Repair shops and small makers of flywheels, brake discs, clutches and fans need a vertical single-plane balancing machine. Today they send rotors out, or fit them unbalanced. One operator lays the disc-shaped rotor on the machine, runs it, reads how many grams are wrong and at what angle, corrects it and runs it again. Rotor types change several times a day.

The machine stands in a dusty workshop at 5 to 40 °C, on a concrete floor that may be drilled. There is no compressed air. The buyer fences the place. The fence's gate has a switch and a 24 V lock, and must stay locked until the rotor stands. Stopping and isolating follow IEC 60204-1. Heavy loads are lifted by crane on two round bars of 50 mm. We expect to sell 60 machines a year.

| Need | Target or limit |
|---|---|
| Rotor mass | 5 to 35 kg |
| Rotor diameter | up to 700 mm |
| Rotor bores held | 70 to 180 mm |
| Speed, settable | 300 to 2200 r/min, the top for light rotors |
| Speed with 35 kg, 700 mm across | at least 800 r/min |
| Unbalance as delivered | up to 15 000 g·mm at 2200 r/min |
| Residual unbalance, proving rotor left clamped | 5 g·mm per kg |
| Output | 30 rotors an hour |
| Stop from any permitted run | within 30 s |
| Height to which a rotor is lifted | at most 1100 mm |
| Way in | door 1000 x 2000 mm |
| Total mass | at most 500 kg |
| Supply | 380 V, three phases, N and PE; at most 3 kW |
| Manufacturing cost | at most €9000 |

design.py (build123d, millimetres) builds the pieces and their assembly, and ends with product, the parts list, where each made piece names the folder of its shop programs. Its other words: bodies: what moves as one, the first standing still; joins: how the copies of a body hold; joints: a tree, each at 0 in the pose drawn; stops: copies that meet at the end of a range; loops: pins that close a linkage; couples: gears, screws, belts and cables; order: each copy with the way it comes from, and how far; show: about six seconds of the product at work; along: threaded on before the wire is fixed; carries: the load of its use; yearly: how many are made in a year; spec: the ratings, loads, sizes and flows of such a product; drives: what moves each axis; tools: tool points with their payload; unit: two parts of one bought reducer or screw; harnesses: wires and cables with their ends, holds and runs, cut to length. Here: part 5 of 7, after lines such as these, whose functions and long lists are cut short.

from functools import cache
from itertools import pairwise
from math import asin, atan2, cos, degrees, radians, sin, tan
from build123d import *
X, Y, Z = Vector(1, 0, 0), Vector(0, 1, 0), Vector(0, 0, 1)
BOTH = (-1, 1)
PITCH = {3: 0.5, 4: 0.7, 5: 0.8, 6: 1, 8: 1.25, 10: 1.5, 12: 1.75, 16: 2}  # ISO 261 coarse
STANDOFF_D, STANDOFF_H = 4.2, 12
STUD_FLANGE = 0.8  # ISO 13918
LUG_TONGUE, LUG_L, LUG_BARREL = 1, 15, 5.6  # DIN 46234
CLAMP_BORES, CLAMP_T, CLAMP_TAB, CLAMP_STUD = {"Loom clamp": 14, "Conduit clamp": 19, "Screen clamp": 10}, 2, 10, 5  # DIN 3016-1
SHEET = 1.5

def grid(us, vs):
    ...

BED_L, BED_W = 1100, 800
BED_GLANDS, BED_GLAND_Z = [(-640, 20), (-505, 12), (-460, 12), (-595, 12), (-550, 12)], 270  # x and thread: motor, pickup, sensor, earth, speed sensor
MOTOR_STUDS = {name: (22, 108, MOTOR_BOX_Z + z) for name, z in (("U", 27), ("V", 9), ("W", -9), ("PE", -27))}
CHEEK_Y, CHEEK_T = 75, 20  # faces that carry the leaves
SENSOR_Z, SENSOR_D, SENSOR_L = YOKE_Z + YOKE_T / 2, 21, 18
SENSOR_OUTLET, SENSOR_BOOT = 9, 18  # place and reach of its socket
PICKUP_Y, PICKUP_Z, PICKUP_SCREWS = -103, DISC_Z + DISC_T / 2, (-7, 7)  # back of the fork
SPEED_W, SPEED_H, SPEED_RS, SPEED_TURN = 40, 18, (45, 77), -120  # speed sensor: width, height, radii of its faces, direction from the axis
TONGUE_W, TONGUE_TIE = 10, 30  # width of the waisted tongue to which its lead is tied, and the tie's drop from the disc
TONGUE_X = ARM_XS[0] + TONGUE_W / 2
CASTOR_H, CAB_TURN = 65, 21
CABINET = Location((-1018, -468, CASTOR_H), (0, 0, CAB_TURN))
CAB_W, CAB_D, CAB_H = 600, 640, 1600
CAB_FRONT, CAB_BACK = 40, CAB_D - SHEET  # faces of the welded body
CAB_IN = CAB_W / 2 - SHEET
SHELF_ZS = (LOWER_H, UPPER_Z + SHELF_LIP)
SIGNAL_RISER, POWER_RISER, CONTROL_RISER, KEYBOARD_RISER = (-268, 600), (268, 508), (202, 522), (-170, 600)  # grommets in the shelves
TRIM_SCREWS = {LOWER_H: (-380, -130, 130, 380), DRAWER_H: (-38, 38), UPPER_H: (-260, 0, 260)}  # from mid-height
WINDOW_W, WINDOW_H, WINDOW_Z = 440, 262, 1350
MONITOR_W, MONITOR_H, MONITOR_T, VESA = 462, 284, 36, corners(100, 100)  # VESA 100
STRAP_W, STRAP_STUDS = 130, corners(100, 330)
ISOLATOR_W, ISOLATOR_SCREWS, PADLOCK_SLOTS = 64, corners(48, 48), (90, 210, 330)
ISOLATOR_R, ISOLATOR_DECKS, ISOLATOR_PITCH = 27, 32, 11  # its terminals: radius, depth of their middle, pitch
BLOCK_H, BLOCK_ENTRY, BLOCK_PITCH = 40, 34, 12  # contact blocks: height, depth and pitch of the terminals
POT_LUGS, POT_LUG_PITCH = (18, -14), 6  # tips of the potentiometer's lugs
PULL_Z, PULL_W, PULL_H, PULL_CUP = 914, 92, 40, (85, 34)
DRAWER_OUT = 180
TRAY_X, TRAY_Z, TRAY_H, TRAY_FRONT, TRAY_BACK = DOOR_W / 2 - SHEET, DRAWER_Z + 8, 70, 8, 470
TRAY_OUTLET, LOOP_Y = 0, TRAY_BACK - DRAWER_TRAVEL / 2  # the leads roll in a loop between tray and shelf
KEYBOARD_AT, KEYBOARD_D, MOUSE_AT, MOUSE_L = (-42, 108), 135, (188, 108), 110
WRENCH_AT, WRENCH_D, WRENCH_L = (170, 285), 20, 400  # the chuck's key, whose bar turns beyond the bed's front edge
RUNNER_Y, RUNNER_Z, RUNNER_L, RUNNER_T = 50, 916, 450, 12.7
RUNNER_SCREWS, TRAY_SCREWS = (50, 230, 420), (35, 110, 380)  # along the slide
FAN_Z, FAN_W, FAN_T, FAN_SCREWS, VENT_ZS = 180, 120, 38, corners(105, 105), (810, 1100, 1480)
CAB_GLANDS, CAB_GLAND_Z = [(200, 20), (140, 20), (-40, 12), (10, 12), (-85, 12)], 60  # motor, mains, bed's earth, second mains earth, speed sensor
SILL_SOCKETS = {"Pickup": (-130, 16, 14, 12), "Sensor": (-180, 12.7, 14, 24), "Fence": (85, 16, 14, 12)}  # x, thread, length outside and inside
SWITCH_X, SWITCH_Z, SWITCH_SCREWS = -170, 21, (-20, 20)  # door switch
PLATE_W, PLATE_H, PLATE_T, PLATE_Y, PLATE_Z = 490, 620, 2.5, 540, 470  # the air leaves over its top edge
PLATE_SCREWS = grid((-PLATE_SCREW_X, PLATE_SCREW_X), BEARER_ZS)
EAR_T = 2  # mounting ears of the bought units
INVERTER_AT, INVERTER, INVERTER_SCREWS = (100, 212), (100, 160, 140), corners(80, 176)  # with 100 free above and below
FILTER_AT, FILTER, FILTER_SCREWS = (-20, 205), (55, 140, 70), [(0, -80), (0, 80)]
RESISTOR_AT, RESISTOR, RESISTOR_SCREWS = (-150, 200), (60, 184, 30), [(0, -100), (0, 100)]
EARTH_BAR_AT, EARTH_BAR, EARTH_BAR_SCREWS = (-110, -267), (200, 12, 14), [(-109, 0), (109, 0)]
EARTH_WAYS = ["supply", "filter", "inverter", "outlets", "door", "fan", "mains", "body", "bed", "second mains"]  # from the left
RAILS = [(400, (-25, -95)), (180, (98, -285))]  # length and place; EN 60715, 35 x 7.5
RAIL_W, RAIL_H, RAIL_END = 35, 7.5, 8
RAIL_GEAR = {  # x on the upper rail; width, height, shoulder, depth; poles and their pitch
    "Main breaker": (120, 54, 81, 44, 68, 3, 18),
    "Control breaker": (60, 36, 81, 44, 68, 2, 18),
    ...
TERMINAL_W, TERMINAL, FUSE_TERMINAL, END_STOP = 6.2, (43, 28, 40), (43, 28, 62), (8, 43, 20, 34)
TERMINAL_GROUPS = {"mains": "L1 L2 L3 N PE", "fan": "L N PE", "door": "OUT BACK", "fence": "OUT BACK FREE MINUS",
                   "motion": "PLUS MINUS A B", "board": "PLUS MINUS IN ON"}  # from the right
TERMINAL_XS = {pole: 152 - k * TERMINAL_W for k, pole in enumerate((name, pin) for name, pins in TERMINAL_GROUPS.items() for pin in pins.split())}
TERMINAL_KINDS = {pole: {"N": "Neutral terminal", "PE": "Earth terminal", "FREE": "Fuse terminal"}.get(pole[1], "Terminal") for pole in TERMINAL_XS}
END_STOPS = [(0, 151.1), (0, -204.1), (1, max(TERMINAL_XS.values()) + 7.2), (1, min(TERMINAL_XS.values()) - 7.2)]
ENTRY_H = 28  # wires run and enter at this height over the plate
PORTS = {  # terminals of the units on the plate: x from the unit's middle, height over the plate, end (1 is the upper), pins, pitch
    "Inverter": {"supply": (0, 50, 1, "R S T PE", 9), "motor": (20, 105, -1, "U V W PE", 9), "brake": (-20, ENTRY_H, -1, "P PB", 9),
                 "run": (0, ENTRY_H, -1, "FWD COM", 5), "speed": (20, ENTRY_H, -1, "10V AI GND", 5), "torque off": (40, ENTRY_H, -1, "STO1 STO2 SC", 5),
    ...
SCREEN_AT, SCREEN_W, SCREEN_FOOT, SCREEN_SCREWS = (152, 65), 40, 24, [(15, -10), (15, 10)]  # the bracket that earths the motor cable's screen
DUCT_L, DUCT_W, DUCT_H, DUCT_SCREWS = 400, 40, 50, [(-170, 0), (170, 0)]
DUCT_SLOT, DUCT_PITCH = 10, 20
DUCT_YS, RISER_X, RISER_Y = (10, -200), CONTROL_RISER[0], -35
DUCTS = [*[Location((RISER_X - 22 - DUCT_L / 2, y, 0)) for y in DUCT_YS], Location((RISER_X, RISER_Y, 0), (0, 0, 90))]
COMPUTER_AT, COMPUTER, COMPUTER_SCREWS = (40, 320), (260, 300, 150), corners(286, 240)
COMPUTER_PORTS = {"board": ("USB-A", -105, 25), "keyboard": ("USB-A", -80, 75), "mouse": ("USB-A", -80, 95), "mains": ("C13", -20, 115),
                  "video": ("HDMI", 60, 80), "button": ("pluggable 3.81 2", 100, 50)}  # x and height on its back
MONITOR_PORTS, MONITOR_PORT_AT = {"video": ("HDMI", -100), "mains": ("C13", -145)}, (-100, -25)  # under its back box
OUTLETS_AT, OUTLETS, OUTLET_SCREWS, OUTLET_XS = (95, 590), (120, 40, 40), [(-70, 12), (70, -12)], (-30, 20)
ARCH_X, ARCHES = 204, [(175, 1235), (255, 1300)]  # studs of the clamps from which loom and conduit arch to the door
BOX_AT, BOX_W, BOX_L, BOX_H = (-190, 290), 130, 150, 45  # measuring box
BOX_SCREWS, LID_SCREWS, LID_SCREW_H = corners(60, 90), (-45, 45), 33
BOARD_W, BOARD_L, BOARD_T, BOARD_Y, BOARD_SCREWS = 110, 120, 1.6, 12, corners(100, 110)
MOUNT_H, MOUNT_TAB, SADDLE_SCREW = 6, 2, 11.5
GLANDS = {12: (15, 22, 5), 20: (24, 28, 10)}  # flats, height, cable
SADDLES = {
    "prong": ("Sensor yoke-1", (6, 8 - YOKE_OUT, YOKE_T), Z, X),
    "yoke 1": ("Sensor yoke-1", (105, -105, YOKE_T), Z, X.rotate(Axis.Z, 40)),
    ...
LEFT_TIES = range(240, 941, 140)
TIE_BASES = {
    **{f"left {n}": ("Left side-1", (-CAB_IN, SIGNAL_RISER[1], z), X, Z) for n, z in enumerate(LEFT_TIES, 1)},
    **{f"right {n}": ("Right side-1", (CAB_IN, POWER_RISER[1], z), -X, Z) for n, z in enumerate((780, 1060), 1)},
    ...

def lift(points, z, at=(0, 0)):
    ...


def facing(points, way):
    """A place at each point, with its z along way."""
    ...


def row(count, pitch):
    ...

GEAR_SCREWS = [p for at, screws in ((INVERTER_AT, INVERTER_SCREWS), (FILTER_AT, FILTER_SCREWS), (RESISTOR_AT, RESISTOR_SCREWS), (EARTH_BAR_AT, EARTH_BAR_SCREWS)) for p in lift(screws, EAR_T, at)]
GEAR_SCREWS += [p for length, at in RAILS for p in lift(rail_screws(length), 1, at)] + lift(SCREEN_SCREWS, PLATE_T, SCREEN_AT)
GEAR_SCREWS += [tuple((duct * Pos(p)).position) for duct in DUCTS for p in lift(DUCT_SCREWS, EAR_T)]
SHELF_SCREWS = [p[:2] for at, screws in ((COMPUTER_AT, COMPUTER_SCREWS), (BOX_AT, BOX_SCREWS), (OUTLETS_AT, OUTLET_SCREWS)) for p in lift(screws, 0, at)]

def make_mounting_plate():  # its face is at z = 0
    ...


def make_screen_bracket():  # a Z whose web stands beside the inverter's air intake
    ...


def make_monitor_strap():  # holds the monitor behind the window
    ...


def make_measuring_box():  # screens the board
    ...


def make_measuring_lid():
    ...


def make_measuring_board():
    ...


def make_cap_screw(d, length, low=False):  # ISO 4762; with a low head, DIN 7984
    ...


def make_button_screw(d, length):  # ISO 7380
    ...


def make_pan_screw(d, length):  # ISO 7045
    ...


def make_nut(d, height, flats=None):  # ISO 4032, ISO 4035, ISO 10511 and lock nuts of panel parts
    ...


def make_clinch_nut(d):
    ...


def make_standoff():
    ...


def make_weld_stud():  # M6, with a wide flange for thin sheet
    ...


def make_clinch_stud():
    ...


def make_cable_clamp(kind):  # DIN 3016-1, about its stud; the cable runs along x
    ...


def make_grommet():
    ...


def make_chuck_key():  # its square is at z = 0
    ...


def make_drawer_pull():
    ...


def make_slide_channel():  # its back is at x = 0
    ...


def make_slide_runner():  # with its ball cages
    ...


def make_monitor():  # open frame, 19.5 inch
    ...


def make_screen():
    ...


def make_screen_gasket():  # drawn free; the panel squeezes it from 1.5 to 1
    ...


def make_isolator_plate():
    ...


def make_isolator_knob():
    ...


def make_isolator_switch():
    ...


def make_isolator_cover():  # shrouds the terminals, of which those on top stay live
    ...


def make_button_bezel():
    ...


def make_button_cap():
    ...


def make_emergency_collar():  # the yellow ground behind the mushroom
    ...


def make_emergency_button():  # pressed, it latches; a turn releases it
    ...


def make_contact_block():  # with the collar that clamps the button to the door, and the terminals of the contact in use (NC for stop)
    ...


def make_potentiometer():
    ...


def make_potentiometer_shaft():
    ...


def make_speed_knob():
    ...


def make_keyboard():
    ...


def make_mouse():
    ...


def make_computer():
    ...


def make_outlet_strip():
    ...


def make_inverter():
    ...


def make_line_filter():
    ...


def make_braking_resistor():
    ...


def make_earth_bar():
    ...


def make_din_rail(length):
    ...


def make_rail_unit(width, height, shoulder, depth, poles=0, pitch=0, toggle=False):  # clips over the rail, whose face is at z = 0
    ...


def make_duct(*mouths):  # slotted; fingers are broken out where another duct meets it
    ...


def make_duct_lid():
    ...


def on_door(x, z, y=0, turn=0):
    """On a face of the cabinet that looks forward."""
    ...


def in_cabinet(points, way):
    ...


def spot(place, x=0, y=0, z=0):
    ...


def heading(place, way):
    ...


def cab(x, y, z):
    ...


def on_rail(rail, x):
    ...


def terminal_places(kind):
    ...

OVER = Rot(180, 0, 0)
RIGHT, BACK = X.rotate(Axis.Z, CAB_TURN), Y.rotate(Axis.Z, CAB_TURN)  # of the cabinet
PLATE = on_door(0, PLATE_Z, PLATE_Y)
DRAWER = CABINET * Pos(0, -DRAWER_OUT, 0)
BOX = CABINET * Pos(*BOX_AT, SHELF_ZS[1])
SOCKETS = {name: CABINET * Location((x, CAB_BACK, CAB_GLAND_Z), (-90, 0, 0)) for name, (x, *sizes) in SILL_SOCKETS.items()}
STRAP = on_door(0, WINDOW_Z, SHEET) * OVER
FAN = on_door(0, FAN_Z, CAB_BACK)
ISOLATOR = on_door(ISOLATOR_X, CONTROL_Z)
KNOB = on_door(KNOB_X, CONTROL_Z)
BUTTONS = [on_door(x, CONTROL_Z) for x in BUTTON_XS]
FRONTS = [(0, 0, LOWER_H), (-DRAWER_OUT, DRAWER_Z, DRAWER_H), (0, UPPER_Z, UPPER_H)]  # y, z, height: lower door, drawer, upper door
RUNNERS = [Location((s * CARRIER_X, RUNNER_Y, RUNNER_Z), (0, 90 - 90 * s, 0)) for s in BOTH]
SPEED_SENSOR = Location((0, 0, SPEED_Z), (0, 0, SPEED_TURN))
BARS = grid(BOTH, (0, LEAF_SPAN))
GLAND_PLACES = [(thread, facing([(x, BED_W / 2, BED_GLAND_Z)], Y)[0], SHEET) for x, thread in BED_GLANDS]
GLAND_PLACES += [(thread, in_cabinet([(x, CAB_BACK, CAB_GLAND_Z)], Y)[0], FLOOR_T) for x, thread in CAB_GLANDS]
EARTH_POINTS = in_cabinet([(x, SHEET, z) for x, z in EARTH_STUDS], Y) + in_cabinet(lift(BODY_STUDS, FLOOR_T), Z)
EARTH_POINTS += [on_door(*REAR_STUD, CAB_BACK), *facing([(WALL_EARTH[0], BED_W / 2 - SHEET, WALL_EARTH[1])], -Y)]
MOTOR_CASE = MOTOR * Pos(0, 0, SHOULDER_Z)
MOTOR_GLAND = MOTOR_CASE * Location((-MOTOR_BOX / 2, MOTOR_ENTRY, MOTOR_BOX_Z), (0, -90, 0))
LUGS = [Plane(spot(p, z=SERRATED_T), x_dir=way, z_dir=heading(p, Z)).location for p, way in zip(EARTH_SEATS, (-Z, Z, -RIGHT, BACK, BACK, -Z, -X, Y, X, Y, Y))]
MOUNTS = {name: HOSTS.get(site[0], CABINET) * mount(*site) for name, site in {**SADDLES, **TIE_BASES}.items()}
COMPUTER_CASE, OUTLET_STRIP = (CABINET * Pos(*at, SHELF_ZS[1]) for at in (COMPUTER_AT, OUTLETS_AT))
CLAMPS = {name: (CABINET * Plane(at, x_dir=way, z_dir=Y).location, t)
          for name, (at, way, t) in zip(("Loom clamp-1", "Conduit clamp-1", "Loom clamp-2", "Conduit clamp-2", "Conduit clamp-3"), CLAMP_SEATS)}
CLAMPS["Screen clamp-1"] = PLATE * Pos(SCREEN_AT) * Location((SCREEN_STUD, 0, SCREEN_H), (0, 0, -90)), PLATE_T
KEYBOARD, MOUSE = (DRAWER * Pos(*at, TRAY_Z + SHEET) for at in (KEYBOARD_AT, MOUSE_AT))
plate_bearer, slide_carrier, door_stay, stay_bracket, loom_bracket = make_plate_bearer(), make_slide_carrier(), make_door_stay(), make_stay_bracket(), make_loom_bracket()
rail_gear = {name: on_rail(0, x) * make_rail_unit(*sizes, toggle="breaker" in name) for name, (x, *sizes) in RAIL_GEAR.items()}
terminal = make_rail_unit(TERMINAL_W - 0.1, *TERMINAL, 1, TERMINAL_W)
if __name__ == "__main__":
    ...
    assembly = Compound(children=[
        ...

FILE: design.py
        on_door(TRAY_OUTLET, TRAY_Z + TRAY_H / 2, TRAY_BACK - SHEET - DRAWER_OUT) * make_grommet(),  # Grommet-8
        on_door(0, PULL_Z, -DRAWER_OUT) * make_drawer_pull(),  # Drawer pull-1
        *[CABINET * p * make_slide_channel() for p in RUNNERS],  # Slide channel
        *[DRAWER * p * make_slide_runner() for p in RUNNERS],  # Slide runner
        *[CABINET * p * Location((SHEET, y, 0), (0, 90, 0)) * make_clinch_nut(4) for p in RUNNERS for y in RUNNER_SCREWS],  # Carrier nut
        *[CABINET * p * Location((-SHEET, y, 0), (0, -90, 0)) * make_button_screw(4, 8) for p in RUNNERS for y in RUNNER_SCREWS],  # Channel screw
        *[DRAWER * p * Location((-RUNNER_T - SHEET, y, 0), (0, -90, 0)) * make_button_screw(4, 8) for p in RUNNERS for y in TRAY_SCREWS],  # Tray screw
        KEYBOARD * make_keyboard(),  # Keyboard-1
        MOUSE * make_mouse(),  # Mouse-1
        DRAWER * Location((*WRENCH_AT, TRAY_Z + SHEET + WRENCH_D / 2), (0, -90, 0)) * make_chuck_key(),  # Chuck key-1

        on_door(0, WINDOW_Z, SHEET) * make_monitor(),  # Monitor-1
        on_door(0, WINDOW_Z, SHEET) * make_screen(),  # Screen-1
        on_door(0, WINDOW_Z, SHEET) * make_screen_gasket(),  # Screen gasket-1
        STRAP * make_monitor_strap(),  # Monitor strap-1
        *[STRAP * Pos(p) * make_pan_screw(4, 8) for p in lift(VESA, MONITOR_T + SHEET)],  # Monitor screw
        *[STRAP * Pos(p) * make_weld_stud() for p in lift(STRAP_STUDS, 0)],  # Strap stud
        *[STRAP * Pos(p) * make_nut(6, 5.2) for p in lift(STRAP_STUDS, STUD_FLANGE + SHEET)],  # Strap nut
        ISOLATOR * make_isolator_plate(),  # Isolator plate-1
        ISOLATOR * make_isolator_knob(),  # Isolator knob-1
        ISOLATOR * Pos(0, 0, -SHEET) * make_isolator_switch(),  # Isolator switch-1
        ISOLATOR * Pos(0, 0, -SHEET) * make_isolator_cover(),  # Isolator cover-1

        *[ISOLATOR * p * make_cap_screw(4, 10) for p in facing(lift(ISOLATOR_SCREWS, -SHEET - 3), -Z)],  # Isolator screw
        *[p * make_button_bezel() for p in BUTTONS[:3]],  # Button bezel
        *[p * make_button_cap() for p in BUTTONS[:2]],  # Green button
        BUTTONS[2] * make_button_cap(),  # Red button-1
        *[p * Pos(0, 0, -SHEET) * make_contact_block() for p in BUTTONS[:3]],  # Contact block
        BUTTONS[3] * make_emergency_collar(),  # Emergency collar-1
        BUTTONS[3] * make_emergency_button(),  # Emergency button-1
        BUTTONS[3] * Pos(0, 0, -SHEET) * make_contact_block(),  # Emergency contacts-1
        KNOB * make_potentiometer(),  # Potentiometer-1
        KNOB * make_potentiometer_shaft(),  # Potentiometer shaft-1
        KNOB * make_nut(10, 5),  # Potentiometer nut-1
        KNOB * make_speed_knob(),  # Speed knob-1

        PLATE * make_mounting_plate(),  # Mounting plate-1
        *[PLATE * Pos(x, y, -PLATE_T) * OVER * make_clinch_nut(4) for x, y, z in GEAR_SCREWS],  # Mounting nut
        *[PLATE * p * make_clinch_nut(6) for p in facing(lift(PLATE_SCREWS, -PLATE_T - SHEET), -Z)],  # Bearer nut
        *[PLATE * Pos(p) * make_button_screw(6, 12) for p in lift(PLATE_SCREWS, 0)],  # Plate screw
        PLATE * Pos(INVERTER_AT) * make_inverter(),  # Inverter-1
        PLATE * Pos(SCREEN_AT) * make_screen_bracket(),  # Screen bracket-1
        PLATE * Pos(FILTER_AT) * make_line_filter(),  # Line filter-1
        PLATE * Pos(RESISTOR_AT) * make_braking_resistor(),  # Braking resistor-1
        PLATE * Pos(EARTH_BAR_AT) * make_earth_bar(),  # Earth bar-1
        PLATE * Pos(RAILS[0][1]) * make_din_rail(RAILS[0][0]),  # DIN rail-1
        PLATE * Pos(RAILS[1][1]) * make_din_rail(RAILS[1][0]),  # Terminal rail-1
        *[PLATE * p * make_duct() for p in DUCTS[:2]],  # Duct
        PLATE * DUCTS[2] * make_duct(*[y - RISER_Y for y in DUCT_YS]),  # Riser duct-1
        *[PLATE * p * Pos(0, 0, DUCT_H) * make_duct_lid() for p in DUCTS],  # Duct lid
        *[PLATE * Pos(p) * make_pan_screw(4, 8) for p in GEAR_SCREWS],  # Mounting screw
        rail_gear["Main breaker"],  # Main breaker-1
        rail_gear["Control breaker"],  # Control breaker-1
        rail_gear["Contactor"],  # Contactor-1
        rail_gear["Run relay"],  # Run relay-1
        rail_gear["Speed monitor"],  # Speed monitor-1
        rail_gear["Safety relay"],  # Safety relay-1
        rail_gear["Power supply"],  # Power supply-1
        *[p * terminal for p in terminal_places("Terminal")],  # Terminal
        *[p * terminal for p in terminal_places("Neutral terminal")],  # Neutral terminal
        *[p * terminal for p in terminal_places("Earth terminal")],  # Earth terminal
        *[p * make_rail_unit(TERMINAL_W - 0.1, *FUSE_TERMINAL, 1, TERMINAL_W) for p in terminal_places("Fuse terminal")],  # Fuse terminal
        *[on_rail(*at) * make_rail_unit(*END_STOP) for at in END_STOPS],  # End stop
        COMPUTER_CASE * make_computer(),  # Computer-1
        OUTLET_STRIP * make_outlet_strip(),  # Outlet strip-1
        *[OUTLET_STRIP * Pos(p) * make_button_screw(4, 8) for p in lift(OUTLET_SCREWS, EAR_T)],  # Outlet screw
        *[CABINET * Pos(CAB_IN, *at) * loom_bracket for at in ARCHES],  # Loom bracket
        *[p * Pos(0, 0, -t) * make_clinch_stud() for p, t in CLAMPS.values()],  # Clamp stud
        *[CLAMPS[f"Loom clamp-{n}"][0] * make_cable_clamp("Loom clamp") for n in (1, 2)],  # Loom clamp
        *[CLAMPS[f"Conduit clamp-{n}"][0] * make_cable_clamp("Conduit clamp") for n in (1, 2, 3)],  # Conduit clamp
        CLAMPS["Screen clamp-1"][0] * make_cable_clamp("Screen clamp"),  # Screen clamp-1
        *[p * Pos(0, 0, CLAMP_T) * make_nut(CLAMP_STUD, 4.7) for p, t in CLAMPS.values()],  # Clamp nut
        *[p * make_clinch_nut(4) for p in in_cabinet(lift(SHELF_SCREWS, SHELF_ZS[1] - SHEET), -Z)],  # Shelf nut
        *[p * make_button_screw(4, 8) for p in in_cabinet(lift(COMPUTER_SCREWS, SHELF_ZS[1] + EAR_T, COMPUTER_AT), Z)],  # Computer screw
        BOX * make_measuring_box(),  # Measuring box-1
        *[BOX * Pos(p) * make_button_screw(4, 8) for p in lift(BOX_SCREWS, SHEET)],  # Box screw
        *[BOX * Pos(p) * make_standoff() for p in lift(BOARD_SCREWS, 0, (0, BOARD_Y))],  # Board standoff
        BOX * Pos(0, BOARD_Y, STANDOFF_H) * make_measuring_board(),  # Measuring board-1
        *[BOX * Pos(p) * make_pan_screw(3, 6) for p in lift(BOARD_SCREWS, STANDOFF_H + BOARD_T, (0, BOARD_Y))],  # Board screw
        BOX * Pos(0, 0, LID_SCREW_H) * make_measuring_lid(),  # Measuring lid-1
        *[BOX * Location((s * (BOX_W / 2 - SHEET), y, LID_SCREW_H), (0, -90 * s, 0)) * make_clinch_nut(4) for s, y in grid(BOTH, LID_SCREWS)],  # Lid nut
        *[BOX * Location((s * (BOX_W / 2 + SHEET), y, LID_SCREW_H), (0, 90 * s, 0)) * make_button_screw(4, 8) for s, y in grid(BOTH, LID_SCREWS)],  # Lid screw
    ])


# ---- The product
def copies(name, *numbers):
    """All of a count, or those from a first to a last."""
    first, last = numbers if len(numbers) == 2 else (1, *numbers)
    return [f"{name}-{k}" for k in range(first, last + 1)]


def made(material, finish, *names):
    return {name: {"folder": name.lower().replace(" ", "_"), "material": material, "finish": finish} for name in names}


def standard(size, finish, *names):
    return {name: {"bought": size, "finish": finish} for name in names}


def bought(name, material, finish, grams, *threads, **words):
    return {"bought": name, "material": material, "finish": finish, "grams": grams, **({"threads": list(threads)} if threads else {}), **words}


def thread(male, d, start, way, length, pitch=None):
    return {"male": male, "d": d, "pitch": pitch or PITCH[d], "from": list(start), "to": list(Vector(start) + way * length)}


def put(names, way=None, travel=None, **words):
    step = {"put": [names] if isinstance(names, str) else names, **words}
    return step if way is None else {**step, "from": list(way), "travel": travel}


def group(name, *steps):
    return {"group": name, "steps": list(steps)}


def joined(how, host, *names):
    return [[name, host, how] for name in names]


def joint(name, kind, on, at, axis, travel=None, **words):
    """A joint that moves the body of its own name."""
    return {"name": name, "type": kind, "on": on, "moves": name, "at": list(at), "axis": list(axis), **({"range": list(travel)} if travel else {}), **words}


WHITE, LIGHT, DARK, PRIMER, MOTOR_BLUE = "#efeef0 paint", "#d6d4d4 paint", "#55566a paint", "#6f7a78 paint", "#3d5f8c paint"
STEEL, ZINC, BLACK, PLASTIC = "mild steel S235", "zinc steel", "blackened steel", "black plastic"
MOTOR_UNIT = "three-phase inverter-duty motor IEC 90L B5, 4 poles, 1.5 kW 380 V 3.7 A"
CHUCK = "three-jaw scroll chuck 200, plain back, with bevel pinions, scroll and jaw rack"
CASTOR = "swivel castor 50 with plate 64 x 64, 50 kg, in a set of four of which two have a total-lock brake"
HINGE = "concealed cabinet hinge with weld-on leaf"
LOCK = "cam lock 19 x 20 with nut and cam"
SWING_LATCH = "flush swing-handle latch 141 x 34 with key cylinder"
RUNNER = "ball-bearing drawer slide 45 x 450, 30 kg"
MONITOR = "open-frame monitor 19.5 inch, 220 V 25 W"
MAIN_SWITCH = "rotary isolator switch, 4 poles, 20 A 440 V, plate 64 x 64, with terminal cover"
BUTTON = "push button switch 22, flush, 1 NO + 1 NC, 240 V 3 A"
EMERGENCY = "emergency stop button 22, latching red mushroom 40 on yellow collar, turn to release, 1 NC, 240 V 3 A"
POT = "potentiometer 4.7 kohm 2 W with knob"
COOLER = "axial fan 120 x 38 with shaded-pole motor, 220 V 20 W"
FRONT_NAMES = [("Lower door", "Lower trim"), ("Drawer front", "Drawer trim"), ("Upper door", "Upper trim")]
BUTTON_NAMES = [("computer button", "Green button-1"), ("start button", "Green button-2"), ("stop button", "Red button-1"), ("emergency button", "Emergency button-1")]
TERMINAL_NAMES = {pole: f"{kind}-{list(TERMINAL_KINDS.values())[:n].count(kind)}" for n, (pole, kind) in enumerate(TERMINAL_KINDS.items(), 1)}
RAIL_UNITS = {"DIN rail-1": ["End stop-1", *[f"{name}-1" for name in RAIL_GEAR], "End stop-2"], "Terminal rail-1": ["End stop-3", *TERMINAL_NAMES.values(), "End stop-4"]}
MOUNT_NAMES = {name: f"{piece}-{n}" for piece, sites in (("Tie saddle", SADDLES), ("Tie base", TIE_BASES)) for n, name in enumerate(sites, 1)}
SIDES, LEVELS = ("Left side-1", "Right side-1"), ("lower", "upper")
DUCT_NAMES = ["Duct-1", "Duct-2", "Riser duct-1"]


def trim_set(k, hand):
    """Trim, caps, nuts and screws of one of the three fronts; hand is 0 on the left."""
    counts = [len(TRIM_SCREWS[height]) for y, z, height in FRONTS]
    first, cap = 2 * sum(counts[:k]) + hand * counts[k] + 1, 4 * k + 2 * hand + 1
    return f"{FRONT_NAMES[k][1]}-{hand + 1}", copies("Trim cap", cap, cap + 1), *(copies(name, first, first + counts[k] - 1) for name in ("Trim nut", "Trim screw"))


def front_copies(k):
    return [f"{FRONT_NAMES[k][0]}-1", *[name for hand in (0, 1) for channel, *rest in [trim_set(k, hand)] for name in sum(rest, [channel])]]


def trim_steps(k, hinges=()):
    steps = []
    for hand, out in enumerate((-RIGHT, RIGHT)):
        channel, caps, nuts, screws = trim_set(k, hand)
        name = f"{('left', 'right')[hand]} {FRONT_NAMES[k][1].lower()}"
        welded_on = [put([f"Hinge leaf-{n}", f"Hinge post-{n}"], BACK, 40) for n in hinges if hand]
        steps += [group(name, put(channel), put(caps[0], -Z, 10), put(caps[1], Z, 10), put(nuts, out, 5), *welded_on), put("@" + name, out, 30), *by_way(screws, -12 * out, 40 * BACK, CAB_H * Z)]
    return steps


def by_way(names, *moves):
    """One copy after another, each by these moves from its place outward."""
    return [put(name, path=[list(move) for move in moves]) for name in names]


def bases_on(*hosts):
    return [MOUNT_NAMES[name] for name, site in TIE_BASES.items() if site[0] in hosts]


def base_steps(*hosts):
    """Tie bases come in by the cabinet's front, and those behind the mounting plate by its back."""
    return [put(MOUNT_NAMES[name], path=[list(60 * out.rotate(Axis.Z, CAB_TURN)), list((CAB_D if y > PLATE_Y else -CAB_D) * BACK)])
            for name, (host, (x, y, z), out, along) in TIE_BASES.items() if host in hosts]


def stay_steps(n):
    """The stay goes on its door; the pin in the body follows when the door hangs."""
    return [put([f"Door stay-{n}", f"Stay nut-{2 * n - 1}"], BACK, 60), *by_way([f"Stay screw-{2 * n - 1}"], -14 * Z, 60 * BACK)]


def earth_steps(n, *moves):
    """Serrated washer, ring lug, and the nut or screw."""
    return by_way([f"Earth washer-{n}", f"Ring lug-{n}", f"Earth nut-{n}" if n <= len(EARTH_POINTS) else f"Earth screw-{n - len(EARTH_POINTS)}"], *moves)


def bar_steps(n):
    out = BARS[n - 1][0] * Y
    return [put(f"Clamp bar-{n}", out, 30), put(copies("Leaf screw", 4 * n - 3, 4 * n), out, 45)]


def lock_steps(n):
    return [put([f"Lock body-{n}", f"Lock plug-{n}"], -BACK, 30), put(f"Lock nut-{n}", BACK, 40)]


# ---- Wiring
SIGNAL_D, LANE = GLANDS[12][2], 2.6  # measuring leads, and half their pitch where they lie side by side
PHASES = (("L1", "brown"), ("L2", "black"), ("L3", "grey"))
TAILS = {"Braking resistor": 100, "Power supply": 56, "Safety relay": 56, "Line filter": 121, "Inverter": 118, "Earth bar": 64, "Run relay": 62, "Contactor": 62,
         "Control breaker": 60, "Main breaker": 60, "Terminal": 60, "Neutral terminal": 60, "Fuse terminal": 60, "Speed monitor": 56}  # from the middle of a duct to each unit


def end(copy, by, place, at, out, pins="", pitch=0, across=X, **words):
    """Where wires end on a unit, in the unit's own axes; pins stand in a row."""
    at = Vector(at)
    places = {pin: list(spot(place, *(at + u * across))) for pin, u in zip(pins.split(), row(len(pins.split()), pitch))}
    return {"on": copy, "by": by, "at": list(spot(place, *at)), "out": list(heading(place, out)), "row": list(heading(place, across)), **({"pins": places} if pins else {}), **words}


def board_end(ref):
    return {"board": "Measuring board-1", "ref": ref, "out": list(BACK)}


def computer_end(name):
    plug, x, z = COMPUTER_PORTS[name]
    return end("Computer-1", plug, COMPUTER_CASE, (x, COMPUTER[1] / 2, z), Y)


def monitor_end(name):
    plug, x = MONITOR_PORTS[name]
    return end("Monitor-1", plug, on_door(0, WINDOW_Z, SHEET), (x, *MONITOR_PORT_AT), -Y)


def outlet_end(k):
    return end("Outlet strip-1", "C13", OUTLET_STRIP, (OUTLET_XS[k], 0, OUTLETS[2]), Z)


def button_end(k):
    return end([*copies("Contact block", 3), "Emergency contacts-1"][k], "ferrule", BUTTONS[k], (0, BLOCK_H / 2, -SHEET - BLOCK_ENTRY), Y, "1 2", BLOCK_PITCH)


def earth_end(n):
    """The barrel of a ring lug; studs come first, then screws."""
    bolt = f"Earth stud-{n}" if n <= len(EARTH_POINTS) else f"Earth screw-{n - len(EARTH_POINTS)}"
    return end(bolt, "ring M6", LUGS[n - 1], (LUG_L, 0, LUG_BARREL / 2), X, across=Z, drawn=f"Ring lug-{n}")


def port_end(unit, name, by="ferrule"):
    at, size = {"Inverter": (INVERTER_AT, INVERTER), "Line filter": (FILTER_AT, FILTER), "Braking resistor": (RESISTOR_AT, RESISTOR)}[unit]
    x, z, way, pins, pitch = PORTS[unit][name]
    return end(f"{unit}-1", by, PLATE * Pos(at), (x, way * size[1] / 2, z), way * Y, pins, pitch)


def gear_end(unit, way, pins):
    x, width, height, shoulder, depth, poles, pitch = RAIL_GEAR[unit]
    return end(f"{unit}-1", "ferrule", on_rail(0, x), (0, way * height / 2, ENTRY_H - RAIL_H), way * Y, pins, pitch)


def terminal_end(name, way):
    poles = [pole for pole in TERMINAL_XS if pole[0] == name]
    place = on_rail(1, sum(TERMINAL_XS[pole] for pole in poles) / len(poles))
    return end(TERMINAL_NAMES[poles[len(poles) // 2]], "ferrule", place, (0, way * TERMINAL[0] / 2, ENTRY_H - RAIL_H), way * Y, TERMINAL_GROUPS[name], TERMINAL_W, -X)


def bar_end(name, way=-1):
    x = row(len(EARTH_WAYS), DUCT_PITCH)[EARTH_WAYS.index(name)]
    return end("Earth bar-1", "ferrule", PLATE * Pos(EARTH_BAR_AT), (x, way * EARTH_BAR[1] / 2, EARTH_BAR[2] / 2), way * Y)


def open_end(u, d):
    """Where a lead goes on over the floor to the building's supply."""
    return {"by": "open", "at": list(cab(u, CAB_D + 250, d / 2 - CASTOR_H)), "out": list(-BACK)}


def ties(d, aside, *names, **words):
    """Ties on these mounts round a bundle of size d, which lies aside of their middle."""
    return {name: {"tie": MOUNT_NAMES[name], "at": list(spot(MOUNTS[name], 0, aside, MOUNT_H + d / 2)), "along": list(heading(MOUNTS[name], X)), **words} for name in names}


def gland(copy, place, thread):
    return {"by": copy, "at": list(spot(place, z=GLANDS[thread][1] / 2 - 4)), "along": list(heading(place, Z))}


def wall_gland(k):
    thread, place, t = GLAND_PLACES[k]
    return gland(f"{'Power' if thread == 20 else 'Signal'} gland-{sum(g[0] == thread for g in GLAND_PLACES[:k + 1])}", place, thread)


def clamp(copy):
    place, r = CLAMPS[copy][0], CLAMP_BORES[copy.split("-")[0]] / 2
    return {"by": copy, "at": list(spot(place, 0, -r - CLAMP_TAB, r + CLAMP_T)), "along": list(heading(place, X))}


def fork(at, along):
    return {"at": list(at), "along": list(along)}


def run(*via, **words):
    return {"via": [list(v) if isinstance(v, (Vector, tuple)) else v for v in via], **words}


def cable(kind, d, start, finish, *cores, **words):
    return {"kind": kind, "d": d, "from": start, "to": finish, **({"cores": [list(core) for core in cores]} if cores else {}), **words}


def harness(name, after, ends, holds, runs, cables=(), wires=()):
    return {"name": name, "after": after, "ends": ends, "holds": holds, "runs": runs, "cables": list(cables), "wires": [list(wire) for wire in wires]}


def on_the_floor(bed, u, d, reach, stand=0):
    """From a gland of the bed, round behind both, to a place on the cabinet's sill, from which a plug may stand out."""
    x = BED_GLANDS[bed][0]
    return [(x - 10, BED_W / 2 + 110, BED_GLAND_Z - 70), (x - 130, BED_W / 2 + reach, d / 2), cab(u + 110, CAB_D + 110 + reach, d / 2 - CASTOR_H), cab(u, CAB_D + 120 + stand, 5)]


def over_the_deck(bed, lane, way, to_gland):
    """Holds and run of a lead from its unit to its gland. Three leads lie side by side on the deck, and the inner two on the upright's instep."""
    decks = [f"deck {n}" for n in (2, 3, 4)]
    holds = {**ties(SIGNAL_D, 0 if lane < 0 else (2 * lane - 1) * LANE, *[hold for hold in way if hold in SADDLES]), **ties(SIGNAL_D, 2 * lane * LANE, *decks), "gland": wall_gland(bed)}
    return holds, run("unit", *way, decks[0], 110, decks[1], 128 + 4 * lane, decks[2], to_gland, "gland")


def bed_lead(name, plug, bed, lane, start, way, to_gland, across, kind, *cores):
    """From a unit in the bed to its socket on the cabinet's sill."""
    (u, thread, out, tail), (holds, inside_run) = SILL_SOCKETS[name], over_the_deck(bed, lane, way, to_gland)
    return harness(f"{name} lead", "@cabinet body", {"unit": start, "plug": end(f"{name} socket-1", plug, SOCKETS[name], out * Z, Z, fitted_in_place=True)}, holds,
                   [inside_run, run("gland", across, *on_the_floor(bed, u, SIGNAL_D, 250 - 25 * lane, 30), "plug")], [cable(kind, SIGNAL_D, "unit", "plug", *cores)])


def speed_lead():
    """It has no plug, so it can't be mistaken for another."""
    bed, u = len(BED_GLANDS) - 1, CAB_GLANDS[-1][0]
    holds, inside_run = over_the_deck(bed, 1, (66, "tongue", 162, "instep 1", 134, "instep 2", 122, "instep 3", 138, "toe", 140), 150)
    tongue = {"tie": "Pickup bracket-1", "at": [TONGUE_X, PICKUP_Y + SIGNAL_D / 2, PICKUP_Z - TONGUE_TIE], "along": list(-Z)}
    return harness("Speed lead", "Plate screw-1",
                   {"unit": end("Speed sensor-1", "lead", SPEED_SENSOR, (SPEED_RS[1], SPEED_W / 8, SPEED_H / 2), X, across=Y), "terminals": terminal_end("motion", -1)},
                   {**holds, "tongue": tongue, "cabinet gland": wall_gland(len(GLAND_PLACES) - 1)},
                   [inside_run, run("gland", 1570, *on_the_floor(bed, u, SIGNAL_D, 228), "cabinet gland"), run("cabinet gland", 270, cab(-55, 545, 60), cab(20, 512, 80), "terminals")],
                   [cable("4x0.25 cable", SIGNAL_D, "unit", "terminals", ("+24V", "1", "PLUS", "brown", 0.04), ("0V", "3", "MINUS", "blue", 0.04),
                          ("TURN A", "4", "A", "black", 0.005), ("TURN B", "2", "B", "white", 0.005))])  # pins to IEC 60947-5-2


def board_link(name, start, ref, lane, way, first, to_board, kind, *cores):
    """Up the cabinet's left wall from its first tie there, and through both shelves to the measuring board; three cables lie side by side."""
    aside, wall = 2 * lane * LANE, [f"left {n}" for n in range(first, len(LEFT_TIES) + 1)]
    through = [cab(SIGNAL_RISER[0] - 9, SIGNAL_RISER[1] - aside, z) for z in SHELF_ZS]
    return harness(name, "Board screw-4", {"start": start, "board": board_end(ref)},
                   {**ties(SIGNAL_D, 0, *[hold for hold in way if isinstance(hold, str)]), **ties(SIGNAL_D, aside, *wall, "shelf")},
                   [run("start", *way, wall[0]), *[run(a, LEFT_TIES.step, b) for a, b in pairwise(wall[:-1])],
                    run(wall[-2], 146, through[0], wall[-1], 290, through[1], cab(-247 + 6 * lane, 570, 1082 - 6 * lane), "shelf", to_board, "board")],
                   [cable(kind, SIGNAL_D, "start", "board", *cores)])


def sill_link(name, ref, lane, to_wall, to_board, *conductors):
    u, thread, out, tail = SILL_SOCKETS[name]
    return board_link(f"{name} link", end(f"{name} socket-1", "lead", SOCKETS[name], -tail * Z, -Z), ref, lane,
                      (to_wall, cab(u - 25, 572, 85), cab(-250 + 20 * lane, 590 - 6 * lane, 160)), 1, to_board, *conductors)


def measuring_leads():
    coax = ("low-noise coax", ("FORCE", "1", "1", "white", 0.001), ("GND", "2", "2", "black", 0.001))
    pulse = ("3x0.25 screened cable", ("VIN", "1", "1", "brown", 0.03), ("PULSE", "4", "4", "black", 0.005), ("GND", "3", "3", "blue", 0.03))  # pins to IEC 60947-5-2
    control = ("4x0.25 cable", ("+24V", "PLUS", "1", "brown", 0.1), ("0V>GND", "MINUS", "2", "white", 0.1), ("READY", "IN", "3", "green", 0.04), ("PERMIT", "ON", "4", "yellow", 0.04))
    sensor = end("Force sensor-1", "SMA", Pos(), (-SENSOR_BOOT, -CHEEK_Y - SENSOR_OUTLET, SENSOR_Z), -X, across=Z)
    pickup = end("Pickup-1", "lead", Pos(), (0, PICKUP_Y + 8, PICKUP_Z - 13), -Z)
    over_the_yoke = (150, (-68, -113, 836), "prong", 109, "yoke 1", 119, "yoke 2", 80, "yoke 3", 154, (180, 126, 822), "flank 1", 145, "flank 2", 145, "flank 3", 140, "flank 4",
                     147, "flank 5", 150, (-85, 243, 224), "deck 1", 120)
    return [bed_lead("Sensor", "BNC", 2, -1, sensor, over_the_yoke, 138, 1825, *coax),
            bed_lead("Pickup", "M12 4", 1, 0, pickup, (135, "instep 1", 130, "instep 2", 122, "instep 3", 138, "toe", 144), 138, 1680, *pulse),
            sill_link("Sensor", "J1", -1, 260, 118, *coax), sill_link("Pickup", "J2", 0, 295, 114, *pulse),
            board_link("Control link", terminal_end("board", -1), "J3", 1, (160, cab(5, PLATE_Y, 125), "plate 1", 110, "plate 2", 155), 1, 116, *control)]


def usb_link():
    return harness("USB link", "Computer screw-4", {"board": board_end("J4"), "computer": computer_end("board")}, {}, [run("board", 260, cab(-145, 510, 1050), cab(-100, 545, 1055), "computer")],
                   [cable("USB cable", 4, "board", "computer", amps=0.01)])


def drawer_leads():
    """They roll in a loop between the tray's back and the shelf above; the mouse keeps a free length to move by."""
    d, back, low, high = 6.4, TRAY_BACK - DRAWER_OUT, TRAY_Z + TRAY_H / 2 - 8, SHELF_ZS[1] - 12
    loop = [cab(TRAY_OUTLET, y, z) for y, z in ((back, low), (back + 110, low), (back + 165, (low + high) / 2), (back + 110, high))]
    return harness("Keyboard and mouse leads", "Keyboard-1",
                   {"keyboard": end("Keyboard-1", "lead", KEYBOARD, (130, KEYBOARD_D / 2, 8), Y), "mouse": end("Mouse-1", "lead", MOUSE, (0, MOUSE_L / 2, 6), Y),
                    "first port": computer_end("keyboard"), "second port": computer_end("mouse")},
                   {**ties(d, 0, "tray 1", "tray 2", "tray 3", "drawer 1", "drawer 2", "drawer 3"), "fork": fork(cab(-90, 575, 1115), RIGHT)},
                   [run("keyboard", 180, "tray 1"), run("mouse", 180, "tray 1"), run("tray 1", 140, "tray 2", 140, "tray 3"), run("tray 3", 450, *loop, "drawer 1", cover="spiral"),
                    run("drawer 1", 150, cab(-45, LOOP_Y - 48, high), "drawer 2", 150, "drawer 3", 315, cab(-160, 560, 995), cab(*KEYBOARD_RISER, SHELF_ZS[1]), "fork"),
                    run("fork", 105, "first port"), run("fork", 105, "second port")],
                   [cable("USB cable", 3.2, "keyboard", "first port", amps=0.1), cable("USB cable", 3.2, "mouse", "second port", amps=0.1)])


def mains_cord():
    d, u = GLANDS[20][2], CAB_GLANDS[1][0]
    return harness("Mains cord", "Plate screw-1", {"supply": open_end(u - 40, d), "terminals": terminal_end("mains", -1)},
                   {"gland": wall_gland(len(BED_GLANDS) + 1)}, [run("supply", 290, "gland", 195, "terminals")],
                   [cable("5x1.5 cable", d, "supply", "terminals", *[(net, str(n), net, colour, amps) for n, (net, colour, amps) in enumerate([*[(*p, 6) for p in PHASES], ("N", "blue", 2), ("PE", "green-yellow", 0)], 1)])])


def motor_cable():
    """Its screen is bared under the clamp at the inverter and in the motor's gland."""
    d, cores = GLANDS[20][2], (("U", "brown", 3.7), ("V", "black", 3.7), ("W", "grey", 3.7), ("PE", "green-yellow", 0))
    return harness("Motor cable", "Plate screw-1",
                   {"inverter": port_end("Inverter", "motor"), "jacket": {"by": "strip", "at": list(spot(MOTOR_GLAND, z=-16)), "along": list(X)},
                    **{net: end("Motor case-1", "ring M4", MOTOR_CASE, at, -X, across=Y) for net, at in MOTOR_STUDS.items()}},
                   {**ties(d, 0, "motor 1", "motor 2", "wall 1", "wall 2"), "screen": clamp("Screen clamp-1"), "cabinet gland": wall_gland(len(BED_GLANDS)),
                    "bed gland": wall_gland(0), "motor gland": gland("Motor gland-1", MOTOR_GLAND, 20)},
                   [run("inverter", 62, "screen", 275, "motor 1", 150, "motor 2", 305, "cabinet gland"), run("bed gland", 1010, *on_the_floor(0, CAB_GLANDS[0][0], d, 130), "cabinet gland"),
                    run("bed gland", 265, "wall 1", 140, "wall 2", 335, "motor gland", 26, "jacket"), *[run("jacket", tail, net) for net, tail in zip(MOTOR_STUDS, (56, 48, 48, 56))]],
                   [cable("4x1.5 screened cable", d, "inverter", "jacket", *[(net, net, str(n), colour, amps) for n, (net, colour, amps) in enumerate(cores, 1)])],
                   [(net, f"jacket.{n}", f"{net}.1", f"1.5 mm2 {colour}", amps) for n, (net, colour, amps) in enumerate(cores, 1)])


def earth_strap(name, after, first, second, *way):
    return harness(name, after, {"first": first, "second": second}, {}, [run("first", *way, "second")], wires=[("PE", "first.1", "second.1", "4 mm2 flex green-yellow", 0)])


def main_earths():
    """The inverter leaks more than 3.5 mA, so bed and cabinet each have an earth of their own beside the core in their cable."""
    d, wire, sill = 4.8, [("PE", "bar.1", "far.1", "6 mm2 flex green-yellow", 0)], len(BED_GLANDS)
    return [harness("Bed earth", "Plate screw-1", {"bar": bar_end("bed"), "far": earth_end(11)}, {"bed gland": wall_gland(3), "cabinet gland": wall_gland(sill + 2)},
                    [run("far", 215, "bed gland", 1480, *on_the_floor(3, CAB_GLANDS[2][0], d, 205), "cabinet gland", 200, "bar")], wires=wire),
            harness("Second mains earth", "Plate screw-1", {"bar": bar_end("second mains"), "far": open_end(CAB_GLANDS[1][0] - 60, d)}, {"gland": wall_gland(sill + 3)},
                    [run("far", 300, "gland", 200, "bar")], wires=wire)]


def filter_link():
    return harness("Filter link", "Plate screw-1", {"filter": port_end("Line filter", "load"), "inverter": port_end("Inverter", "supply")}, {},
                   [run("filter", 185, spot(PLATE, 35, 340, 50), "inverter", cover="sleeve")],
                   wires=[*[(f"{net}F", f"filter.{net}", f"inverter.{pin}", "1.5 mm2 black", 4.5) for (net, colour), pin in zip(PHASES, "RST")], ("PE", "filter.PE", "inverter.PE", "1.5 mm2 green-yellow", 0)])


def computer_cord():
    return harness("Computer cord", "Outlet screw-2", {"outlet": outlet_end(0), "computer": computer_end("mains")}, {}, [run("outlet", 135, cab(50, 570, 1165), "computer")],
                   [cable("3x0.75 cable", 5.7, "outlet", "computer", amps=0.8)])


def fan_lead():
    return harness("Fan lead", "Plate screw-1", {"terminals": terminal_end("fan", -1), "fan": end("Fan frame-1", "spade 2.8", FAN, (FAN_W / 2, -35, 25), X, "L N PE", 8, Y)},
                   ties(5.7, 0, "fan tie", after="@back"), [run("terminals", 225, cab(150, 535, 115), cab(195, 595, 130), "fan tie", 78, "fan")],
                   [cable("3x0.75 cable", 5.7, "terminals", "fan", ("LC", "L", "L", "brown", 0.1), ("NC", "N", "N", "blue", 0.1), ("PE", "PE", "PE", "green-yellow", 0))])

def door_switch_lead():
    d = 4.2
    return harness("Door switch lead", "Plate screw-1", {"switch": end("Door switch-1", "lead", on_door(SWITCH_X, SWITCH_Z, CAB_FRONT), (10, 7, 6), Y), "terminals": terminal_end("door", -1)},
                   ties(d, 0, "floor 1", "floor 2", "floor 3", "floor 4"), [run("switch", 125, cab(-150, 50, 52), "floor 1", 132, "floor 2", 132, "floor 3", 132, "floor 4", 190, "terminals")],
                   [cable("2x0.34 cable", d, "switch", "terminals", ("COOL", "1", "OUT", "brown", 0.25), ("READY", "2", "BACK", "white", 0.25))])


def fence_link():
    x, thread, out, tail = SILL_SOCKETS["Fence"]
    return harness("Fence link", "Plate screw-1", {"socket": end("Fence socket-1", "lead", SOCKETS["Fence"], -tail * Z, -Z), "terminals": terminal_end("fence", -1)}, {},
                   [run("socket", 175, "terminals")],
                   [cable("4x0.34 cable", 5.2, "socket", "terminals", ("PERMIT", "1", "OUT", "brown", 0.04), ("FENCED", "2", "BACK", "white", 0.04),
                          ("0V", "3", "MINUS", "blue", 0.4), ("UNLOCK", "4", "FREE", "black", 0.4))])


def loom():
    """The plate's wiring in its ducts; from there mains go up and arch to the door in a conduit, apart from the signals. Two wires on a pole share a twin ferrule."""
    earthed = dict(zip(EARTH_WAYS, ("supply in.PE", "filter.PE", "inverter earth.PE", "outlets.PE", "door earth.1", "fan.PE", "mains.PE")))
    on_plate = [
        {"cut-out": port_end("Braking resistor", "cut-out", "lead"), "resistor": port_end("Braking resistor", "resistor", "lead"), "supply out": gear_end("Power supply", 1, "P1 P2 M1 M2"),
         "relay top": gear_end("Run relay", 1, "12 14 22 24"), "filter": port_end("Line filter", "line"), "contactor in": gear_end("Contactor", 1, "1 3 5 A1"),
         "control in": gear_end("Control breaker", 1, "N L"), "brake": port_end("Inverter", "brake"), "run": port_end("Inverter", "run"),
         "speed": port_end("Inverter", "speed"), "torque off": port_end("Inverter", "torque off"), "inverter earth": port_end("Inverter", "earth"),
         "main out": gear_end("Main breaker", 1, "1 3 5"), "safety top": gear_end("Safety relay", 1, "A1 S12 13 37 47 55"), "watch top": gear_end("Speed monitor", 1, "A1 13 14 24")},
        {**{f"{name} way": bar_end(name, 1) for name in earthed}, "supply in": gear_end("Power supply", -1, "PE NC N L"), "relay foot": gear_end("Run relay", -1, "A1 11 21 A2"),
         "contactor out": gear_end("Contactor", -1, "2 4 6 A2"), "control out": gear_end("Control breaker", -1, "N L"), "main in": gear_end("Main breaker", -1, "2 4 6"),
         "safety foot": gear_end("Safety relay", -1, "A2 S34 14 38 48 56"), "watch foot": gear_end("Speed monitor", -1, "A2 I1 I2 23"),
         **{name: terminal_end(name, 1) for name in TERMINAL_GROUPS}}]
    holds, runs, bend = {}, [], spot(PLATE, RISER_X, DUCT_YS[0] + 35, ENTRY_H)
    for n, (y, units) in enumerate(zip(DUCT_YS, on_plate), 1):
        entries = {name: spot(PLATE.inverse(), *unit["at"]) for name, unit in units.items()}
        slots = {name: round(at.X / DUCT_PITCH) * DUCT_PITCH for name, at in entries.items()}
        forks = {x: f"duct {n} at {x}" for x in sorted(set(slots.values()))[1:]}
        holds |= {name: fork(spot(PLATE, x, y, ENTRY_H), RIGHT) for x, name in forks.items()}
        for name, at in entries.items():  # each tail leaves by the slot nearest its unit
            x, start = slots[name], max(slots[name], min(forks))
            way = [spot(PLATE, x, y, ENTRY_H)] * (x < start) + [spot(PLATE, x, y + (DUCT_W / 2 + 3) * (1 if at.Y > y else -1), ENTRY_H)]
            runs.append(run(forks[start], start - x + TAILS[units[name]["on"].split("-")[0]], *way, name, dressed=True))
        runs += [run(forks[a], b - a, forks[b], dressed=True, **{"in": f"Duct-{n}"}) for a, b in pairwise(forks)]
        runs.append(run(forks[max(forks)], (84, 300)[n - 1], spot(PLATE, RISER_X, y, ENTRY_H), "bend", dressed=True, **{"in": ("Duct-1", "Riser duct-1")[n - 1]}))
    poles = lambda way, pins: end("Isolator switch-1", "ferrule", ISOLATOR, way * ISOLATOR_R - (SHEET + ISOLATOR_DECKS) * Z, way, pins, ISOLATOR_PITCH, Z)
    ends = {**on_plate[0], **on_plate[1], "outlets": end("Outlet strip-1", "ferrule", OUTLET_STRIP, (OUTLETS[0] / 2, 0, ENTRY_H), X, "L N PE", 8, Y), "outlet": outlet_end(1),
            "video out": computer_end("video"), "remote": computer_end("button"), "video in": monitor_end("video"), "monitor mains": monitor_end("mains"),
            "door earth": earth_end(2), "emergency": button_end(3), "stop": button_end(2), "start": button_end(1), "computer": button_end(0),
            "knob": end("Potentiometer-1", "solder", KNOB, (0, *POT_LUGS), Y, "1 2 3", POT_LUG_PITCH), "line": poles(Y, "L1 L2 L3 N"), "load": poles(-X, "L1 L2 L3 N")}
    holds |= {**ties(CLAMP_BORES["Conduit clamp"], 0, "right 1", "right 2", "right 3"), **ties(12, 0, "computer side"), **ties(10, 0, "plate top", "door 1", "door 2"), **ties(8, 0, "door 3"),
              "arch": clamp("Loom clamp-1"), "monitor": clamp("Loom clamp-2"), **{f"conduit {n}": clamp(f"Conduit clamp-{n}") for n in (1, 2, 3)},
              "bend": fork(bend, Z), "mouth": fork(spot(PLATE, RISER_X, RISER_Y + DUCT_L / 2, ENTRY_H), Z),
              "back": fork(cab(225, 570, 1150), -RIGHT), "corner": fork(cab(-105, 50, 1185), (-RIGHT - 1.5 * Z).normalized()),
              "ports": fork(cab(210, 465, 1085), -BACK), "buttons": fork(cab(131, 48, 1214), -Z.rotate(Axis((0, 0, 0), BACK), 10))}
    runs += [run("bend", 120, "mouth", dressed=True, **{"in": "Riser duct-1"}),
             run("mouth", 178, "right 1", 286, *[cab(POWER_RISER[0] + 6, POWER_RISER[1], z) for z in SHELF_ZS], "right 2", 145, "right 3", 260, "conduit 1", cover="conduit 14"),
             run("conduit 1", 630, cab(180, 255, 1460), cab(138, 158, 1540), cab(95, 62, 1455), "conduit 2", 180, cab(60, 50, 1228), "conduit 3", 78, "corner", cover="conduit 14"),
             run("right 2", 150, "back", cover="sleeve"), run("back", 125, "outlets", cover="sleeve"), run("back", 155, cab(150, 585, 1165), "outlet"),
             run("corner", 170, cab(-130, 50, 1135), "monitor mains"), run("corner", 100, "line", cover="sleeve"), run("corner", 95, "door 3", 115, cab(-200, 28, 1095), "load", cover="sleeve"),
             run("mouth", 135, "plate top", 365, *[cab(*CONTROL_RISER, z) for z in SHELF_ZS], "ports", 150, "computer side", cover="ties"),
             run("ports", 200, cab(150, 550, 1105), "video out"), run("ports", 115, cab(165, 510, 1082), "remote"),
             run("computer side", 275, "arch", 450, cab(210, 178, 1380), cab(175, 118, 1455), cab(138, 58, 1380), "monitor", cover="spiral"),
             run("monitor", 77, "buttons", 124, "door 1", 65, "door 2", cover="ties"),
             run("buttons", 115, "door earth"), run("buttons", 130, "stop"), run("buttons", 159, "emergency"), run("buttons", 146, cab(95, 50, 1140), "start"),
             run("door 1", 85, "knob"), run("door 2", 90, "computer"), run("door 2", 130, "video in")]
    black, earth, red, white, control = "1.5 mm2 black", "1.5 mm2 flex green-yellow", "1 mm2 red", "1 mm2 blue", "0.5 mm2 600 V flex violet"
    live, switched, neutral = (f"1.5 mm2 flex {colour}" for colour in ("orange", "black", "blue"))  # orange stays live when the isolator is off
    wires = [wire for (net, colour), top, foot in zip(PHASES, "135", "246") for wire in (
        (net, f"mains.{net}", f"main in.{foot}", live, 6), (f"{net}A", f"main out.{top}", f"line.{net}", live, 6),
        (f"{net}B", f"load.{net}", f"contactor in.{top}", switched, 6), (f"{net}C", f"contactor out.{foot}", f"filter.{net}", black, 4.5))]
    wires += [("N", "mains.N", "line.N", neutral, 2), ("NB", "load.N", "control in.N", neutral, 2), ("L1B", "contactor in.1", "control in.L", black, 2)]
    wires += [(f"{pin}C", f"{a}.{pin}", f"{b}.{pin}", size, amps) for pin, size in (("L", red), ("N", white))
              for a, b, amps in (("control out", "supply in", 0.5), ("control out", "fan", 1.2), ("fan", "outlets", 1))]
    wires += [("PE", f"{name} way.1", pin, earth, 0) for name, pin in earthed.items()]
    wires += [("DC+", "brake.P", "resistor.1", "1.5 mm2 silicone white", 1), ("BRAKE", "brake.PB", "resistor.2", "1.5 mm2 silicone white", 1)]
    wires += [(net, a, b, control, amps) for net, a, b, amps in (
        ("+24V", "supply out.P1", "board.PLUS", 0.14), ("+24V", "board.PLUS", "motion.PLUS", 0.04), ("+24V", "supply out.P1", "safety top.47", 0.15),
        ("+24V", "safety top.47", "watch top.A1", 0.09), ("+24V", "supply out.P2", "safety top.37", 0.42), ("+24V", "safety top.37", "watch top.13", 0.4),
        ("+24V", "supply out.P2", "safety top.A1", 0.4), ("+24V", "safety top.A1", "cut-out.1", 0.25),
        ("COOL", "cut-out.2", "relay top.14", 0.25), ("COOL", "relay top.14", "door.OUT", 0.25),
        ("READY", "door.BACK", "relay top.12", 0.25), ("READY", "door.BACK", "board.IN", 0.04), ("COIL", "relay foot.11", "contactor in.A1", 0.21),
        ("PERMIT", "board.ON", "fence.OUT", 0.04), ("FENCED", "fence.BACK", "watch foot.23", 0.04), ("WATCHED", "watch top.24", "emergency.1", 0.04), ("ARMED", "emergency.2", "stop.1", 0.04),
        ("HOLD", "stop.2", "start.1", 0.04), ("HOLD", "start.1", "safety top.S12", 0.04), ("START", "start.2", "relay top.22", 0.01), ("SET", "relay foot.21", "safety foot.S34", 0.01),
        ("COM", "safety top.13", "run.COM", 0.01), ("FWD", "safety foot.14", "run.FWD", 0.01),
        ("STO1", "safety foot.38", "torque off.STO1", 0.02), ("STO2", "safety foot.48", "torque off.STO2", 0.02), ("STO2", "safety foot.48", "relay foot.A1", 0.04),
        ("TURN A", "motion.A", "watch foot.I1", 0.005), ("TURN B", "motion.B", "watch foot.I2", 0.005),
        ("STILL", "watch top.14", "safety top.55", 0.4), ("UNLOCK", "safety foot.56", "fence.FREE", 0.4),
        ("0V", "supply out.M1", "board.MINUS", 0.23), ("0V", "board.MINUS", "motion.MINUS", 0.13), ("0V", "motion.MINUS", "watch foot.A2", 0.09),
        ("0V", "supply out.M1", "torque off.SC", 0.04), ("0V", "supply out.M2", "relay foot.A2", 0.25),
        ("0V", "relay foot.A2", "contactor out.A2", 0.21), ("0V", "supply out.M2", "safety foot.A2", 0.55), ("0V", "safety foot.A2", "fence.MINUS", 0.4))]
    cables = [cable("3x0.25 screened cable", 4.8, "speed", "knob", ("10V", "10V", "3", "brown", 0.002), ("SPEED", "AI", "2", "green", 0.001), ("AGND", "GND", "1", "white", 0.002)),
              cable("2x0.25 cable", 4.2, "remote", "computer", ("PWR", "1", "1", "brown", 0.001), ("PWR GND", "2", "2", "white", 0.001)),
              cable("HDMI cable", 5.5, "video out", "video in", amps=0.05), cable("3x0.75 cable", 5.7, "outlet", "monitor mains", amps=0.2)]
    return harness("Cabinet loom", "Cam screw-2", ends, holds, runs, cables, wires)


HARNESSES = [
    *measuring_leads(), speed_lead(), usb_link(), drawer_leads(), mains_cord(), motor_cable(), *main_earths(), filter_link(), computer_cord(), fan_lead(), door_switch_lead(), fence_link(), loom(),
    earth_strap("Body earth", "Plate screw-1", bar_end("body"), earth_end(4), 220),
    earth_strap("Lower door earth", "Hinge screw-4", earth_end(3), earth_end(1), 392, cab(110, 130, 30), cab(170, 50, 90)),
    earth_strap("Rear panel earth", "Plate screw-1", earth_end(5), earth_end(6), 352, cab(-108, 520, 12), cab(-105, 590, 65)),
    earth_strap("Base earth", "Earth screw-2", earth_end(8), earth_end(9), 480, (-430, 200, 500), (-490, 225, 260)),
    earth_strap("Enclosure earth", "Wall screw-10", earth_end(10), earth_end(7), 305, (-570, 290, 265), (-490, 370, 328)),
]
